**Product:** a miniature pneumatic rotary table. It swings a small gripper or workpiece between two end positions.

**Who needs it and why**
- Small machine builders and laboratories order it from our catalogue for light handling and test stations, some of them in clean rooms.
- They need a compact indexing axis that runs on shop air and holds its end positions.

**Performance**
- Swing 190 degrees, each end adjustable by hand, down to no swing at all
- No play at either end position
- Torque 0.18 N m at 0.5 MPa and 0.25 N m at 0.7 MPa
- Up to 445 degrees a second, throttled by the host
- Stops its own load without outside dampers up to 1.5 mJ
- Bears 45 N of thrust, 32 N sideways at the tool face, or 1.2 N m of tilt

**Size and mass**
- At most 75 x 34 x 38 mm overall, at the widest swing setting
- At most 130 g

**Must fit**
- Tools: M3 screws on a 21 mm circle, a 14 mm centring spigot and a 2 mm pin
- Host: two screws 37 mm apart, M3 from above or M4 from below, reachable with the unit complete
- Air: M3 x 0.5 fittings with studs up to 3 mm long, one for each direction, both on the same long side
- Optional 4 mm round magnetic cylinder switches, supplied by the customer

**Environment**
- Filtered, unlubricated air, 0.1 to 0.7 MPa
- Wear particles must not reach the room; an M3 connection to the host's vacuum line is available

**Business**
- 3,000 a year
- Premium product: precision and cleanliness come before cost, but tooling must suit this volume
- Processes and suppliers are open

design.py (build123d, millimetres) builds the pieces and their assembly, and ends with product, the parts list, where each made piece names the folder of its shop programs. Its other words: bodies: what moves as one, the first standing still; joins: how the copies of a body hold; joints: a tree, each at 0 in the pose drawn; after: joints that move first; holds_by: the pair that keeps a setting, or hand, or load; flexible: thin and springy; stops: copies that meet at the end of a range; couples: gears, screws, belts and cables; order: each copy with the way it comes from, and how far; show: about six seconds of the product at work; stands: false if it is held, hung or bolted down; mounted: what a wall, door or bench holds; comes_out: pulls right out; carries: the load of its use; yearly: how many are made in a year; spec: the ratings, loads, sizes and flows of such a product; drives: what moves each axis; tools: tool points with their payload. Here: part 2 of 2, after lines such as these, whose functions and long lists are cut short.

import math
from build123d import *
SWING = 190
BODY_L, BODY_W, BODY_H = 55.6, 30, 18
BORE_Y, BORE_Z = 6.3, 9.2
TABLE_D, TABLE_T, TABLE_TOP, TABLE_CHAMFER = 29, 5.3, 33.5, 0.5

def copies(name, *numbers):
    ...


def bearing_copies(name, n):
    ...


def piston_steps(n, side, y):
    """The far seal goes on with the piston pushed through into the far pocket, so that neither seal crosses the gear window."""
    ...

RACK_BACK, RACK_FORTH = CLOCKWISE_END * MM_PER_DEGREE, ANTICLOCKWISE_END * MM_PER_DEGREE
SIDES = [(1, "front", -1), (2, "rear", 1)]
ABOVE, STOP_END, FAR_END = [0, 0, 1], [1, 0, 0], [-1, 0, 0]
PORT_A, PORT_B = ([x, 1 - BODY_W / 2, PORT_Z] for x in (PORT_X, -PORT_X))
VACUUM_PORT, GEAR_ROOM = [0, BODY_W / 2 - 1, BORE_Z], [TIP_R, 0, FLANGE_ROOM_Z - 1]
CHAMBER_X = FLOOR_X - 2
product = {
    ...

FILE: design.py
    "order": [
        {"put": ["Body-1"]},
        {"put": copies("Port plug", 1, 2), "from": [0, 1, 0], "travel": 8},
        {"put": bearing_copies("Foot", 1), "from": ABOVE, "travel": 22},
        *[step for piston in SIDES for step in piston_steps(*piston)],
        # Timing: a gauge in the far pocket holds each piston's depth and roll by its slot, and the pinion is clocked by its pin
        {"group": "pinion", "steps": [{"put": ["Pinion-1"]}, {"put": ["Parallel pin-1"], "from": ABOVE, "travel": 8}]},
        {"put": ["@pinion"], "from": ABOVE, "travel": 22},
        {"group": "sleeve", "steps": [
            {"put": ["Bearing sleeve-1"]},
            {"put": bearing_copies("Main", 1), "from": ABOVE, "travel": 14},
            {"put": bearing_copies("Main", 2), "from": ABOVE, "travel": 10}]},
        {"put": ["@sleeve"], "from": ABOVE, "travel": 14},
        {"put": ["Bearing housing-1"], "from": ABOVE, "travel": 14},
        {"put": copies("Housing screw", 1, 2, 3, 4), "from": ABOVE, "travel": 16},
        {"put": ["Table-1"], "from": ABOVE, "travel": 12},
        {"put": copies("Table screw", 1, 2, 3, 4), "from": ABOVE, "travel": 18},
        {"put": copies("End gasket", 1, 2), "from": FAR_END, "travel": 10},
        {"group": "far cover", "steps": [
            {"put": ["Far cover-1"]},
            {"put": ["Passage seal-1"], "from": STOP_END, "travel": 6},
            {"put": ["Passage plate-1"], "from": STOP_END, "travel": 6}]},
        {"put": ["@far cover"], "from": FAR_END, "travel": 10},
        {"put": copies("Cover screw", 1, 2, 3), "from": FAR_END, "travel": 12},
        {"put": copies("Stop gasket", 1, 2), "from": STOP_END, "travel": 10},
        {"put": ["Stop cover-1"], "from": STOP_END, "travel": 10},
        {"put": copies("Stop cover screw", 1, 2, 3, 4, 5), "from": STOP_END, "travel": 12},  # before the washers, which overlap them
        {"put": copies("Stop bolt", 1, 2), "from": STOP_END, "travel": 10},
        *[{"put": [f"Seal washer ring-{n}", f"Seal washer lip-{n}"], "from": STOP_END, "travel": 15} for n in (1, 2)],
        {"put": copies("Lock nut", 1, 2), "from": STOP_END, "travel": 15},
    ],
    "show": [
        {"move": {"front rack": RACK_FORTH}, "seconds": 0.7},
        {"move": {"front rack": RACK_BACK}, "seconds": 1.4},
        {"move": {"front rack": RACK_FORTH}, "seconds": 1.4},
        {"move": {"front rack": RACK_BACK}, "seconds": 1.4},
        {"move": {"front rack": 0}, "seconds": 1.1},
    ],
    "carries": [{"on": ["Table-1"], "newtons": 45}],
    "stands": False,
    "mounted": ["Body-1"],
    "spec": {
        "size": [67, BODY_W, TABLE_TOP],
        "grams": 115,
        "work": [{"drive": "front rack", "by": "fluid", "out": "table", "travel": SWING, "newtons": 180, "rated": 50}],  # both pistons at 0.5 MPa
        "mates": [["Table-1", "PCD 21"], ["Table-1", "M3"], ["Body-1", "M3"], ["Body-1", "M4"]],
        "loads": [{"on": "Table-1", "newtons": 32, "way": [0, 1, 0], "at": [0, 0, TABLE_TOP]},
                  {"on": "Table-1", "newtons": 45, "way": [0, 0, -1], "at": [26.7, 0, TABLE_TOP]},  # 1.2 N m of tilt
                  {"joint": "table", "newton_metres": 0.9},  # a load of 1.5 mJ landing on a stop at 0.7 MPa
                  {"in": "Body-1", "bar": 7}],
        "flows": [*[{"of": "air", "bar": 7, "in": mouth, "out": [x * CHAMBER_X, y * BORE_Y, BORE_Z], "bore": 1}
                    for mouth, x, y in ((PORT_A, 1, -1), (PORT_A, -1, 1), (PORT_B, -1, -1), (PORT_B, 1, 1))],
                  {"of": "air", "bar": 1, "in": GEAR_ROOM, "out": VACUUM_PORT, "bore": 1}],
    },
}
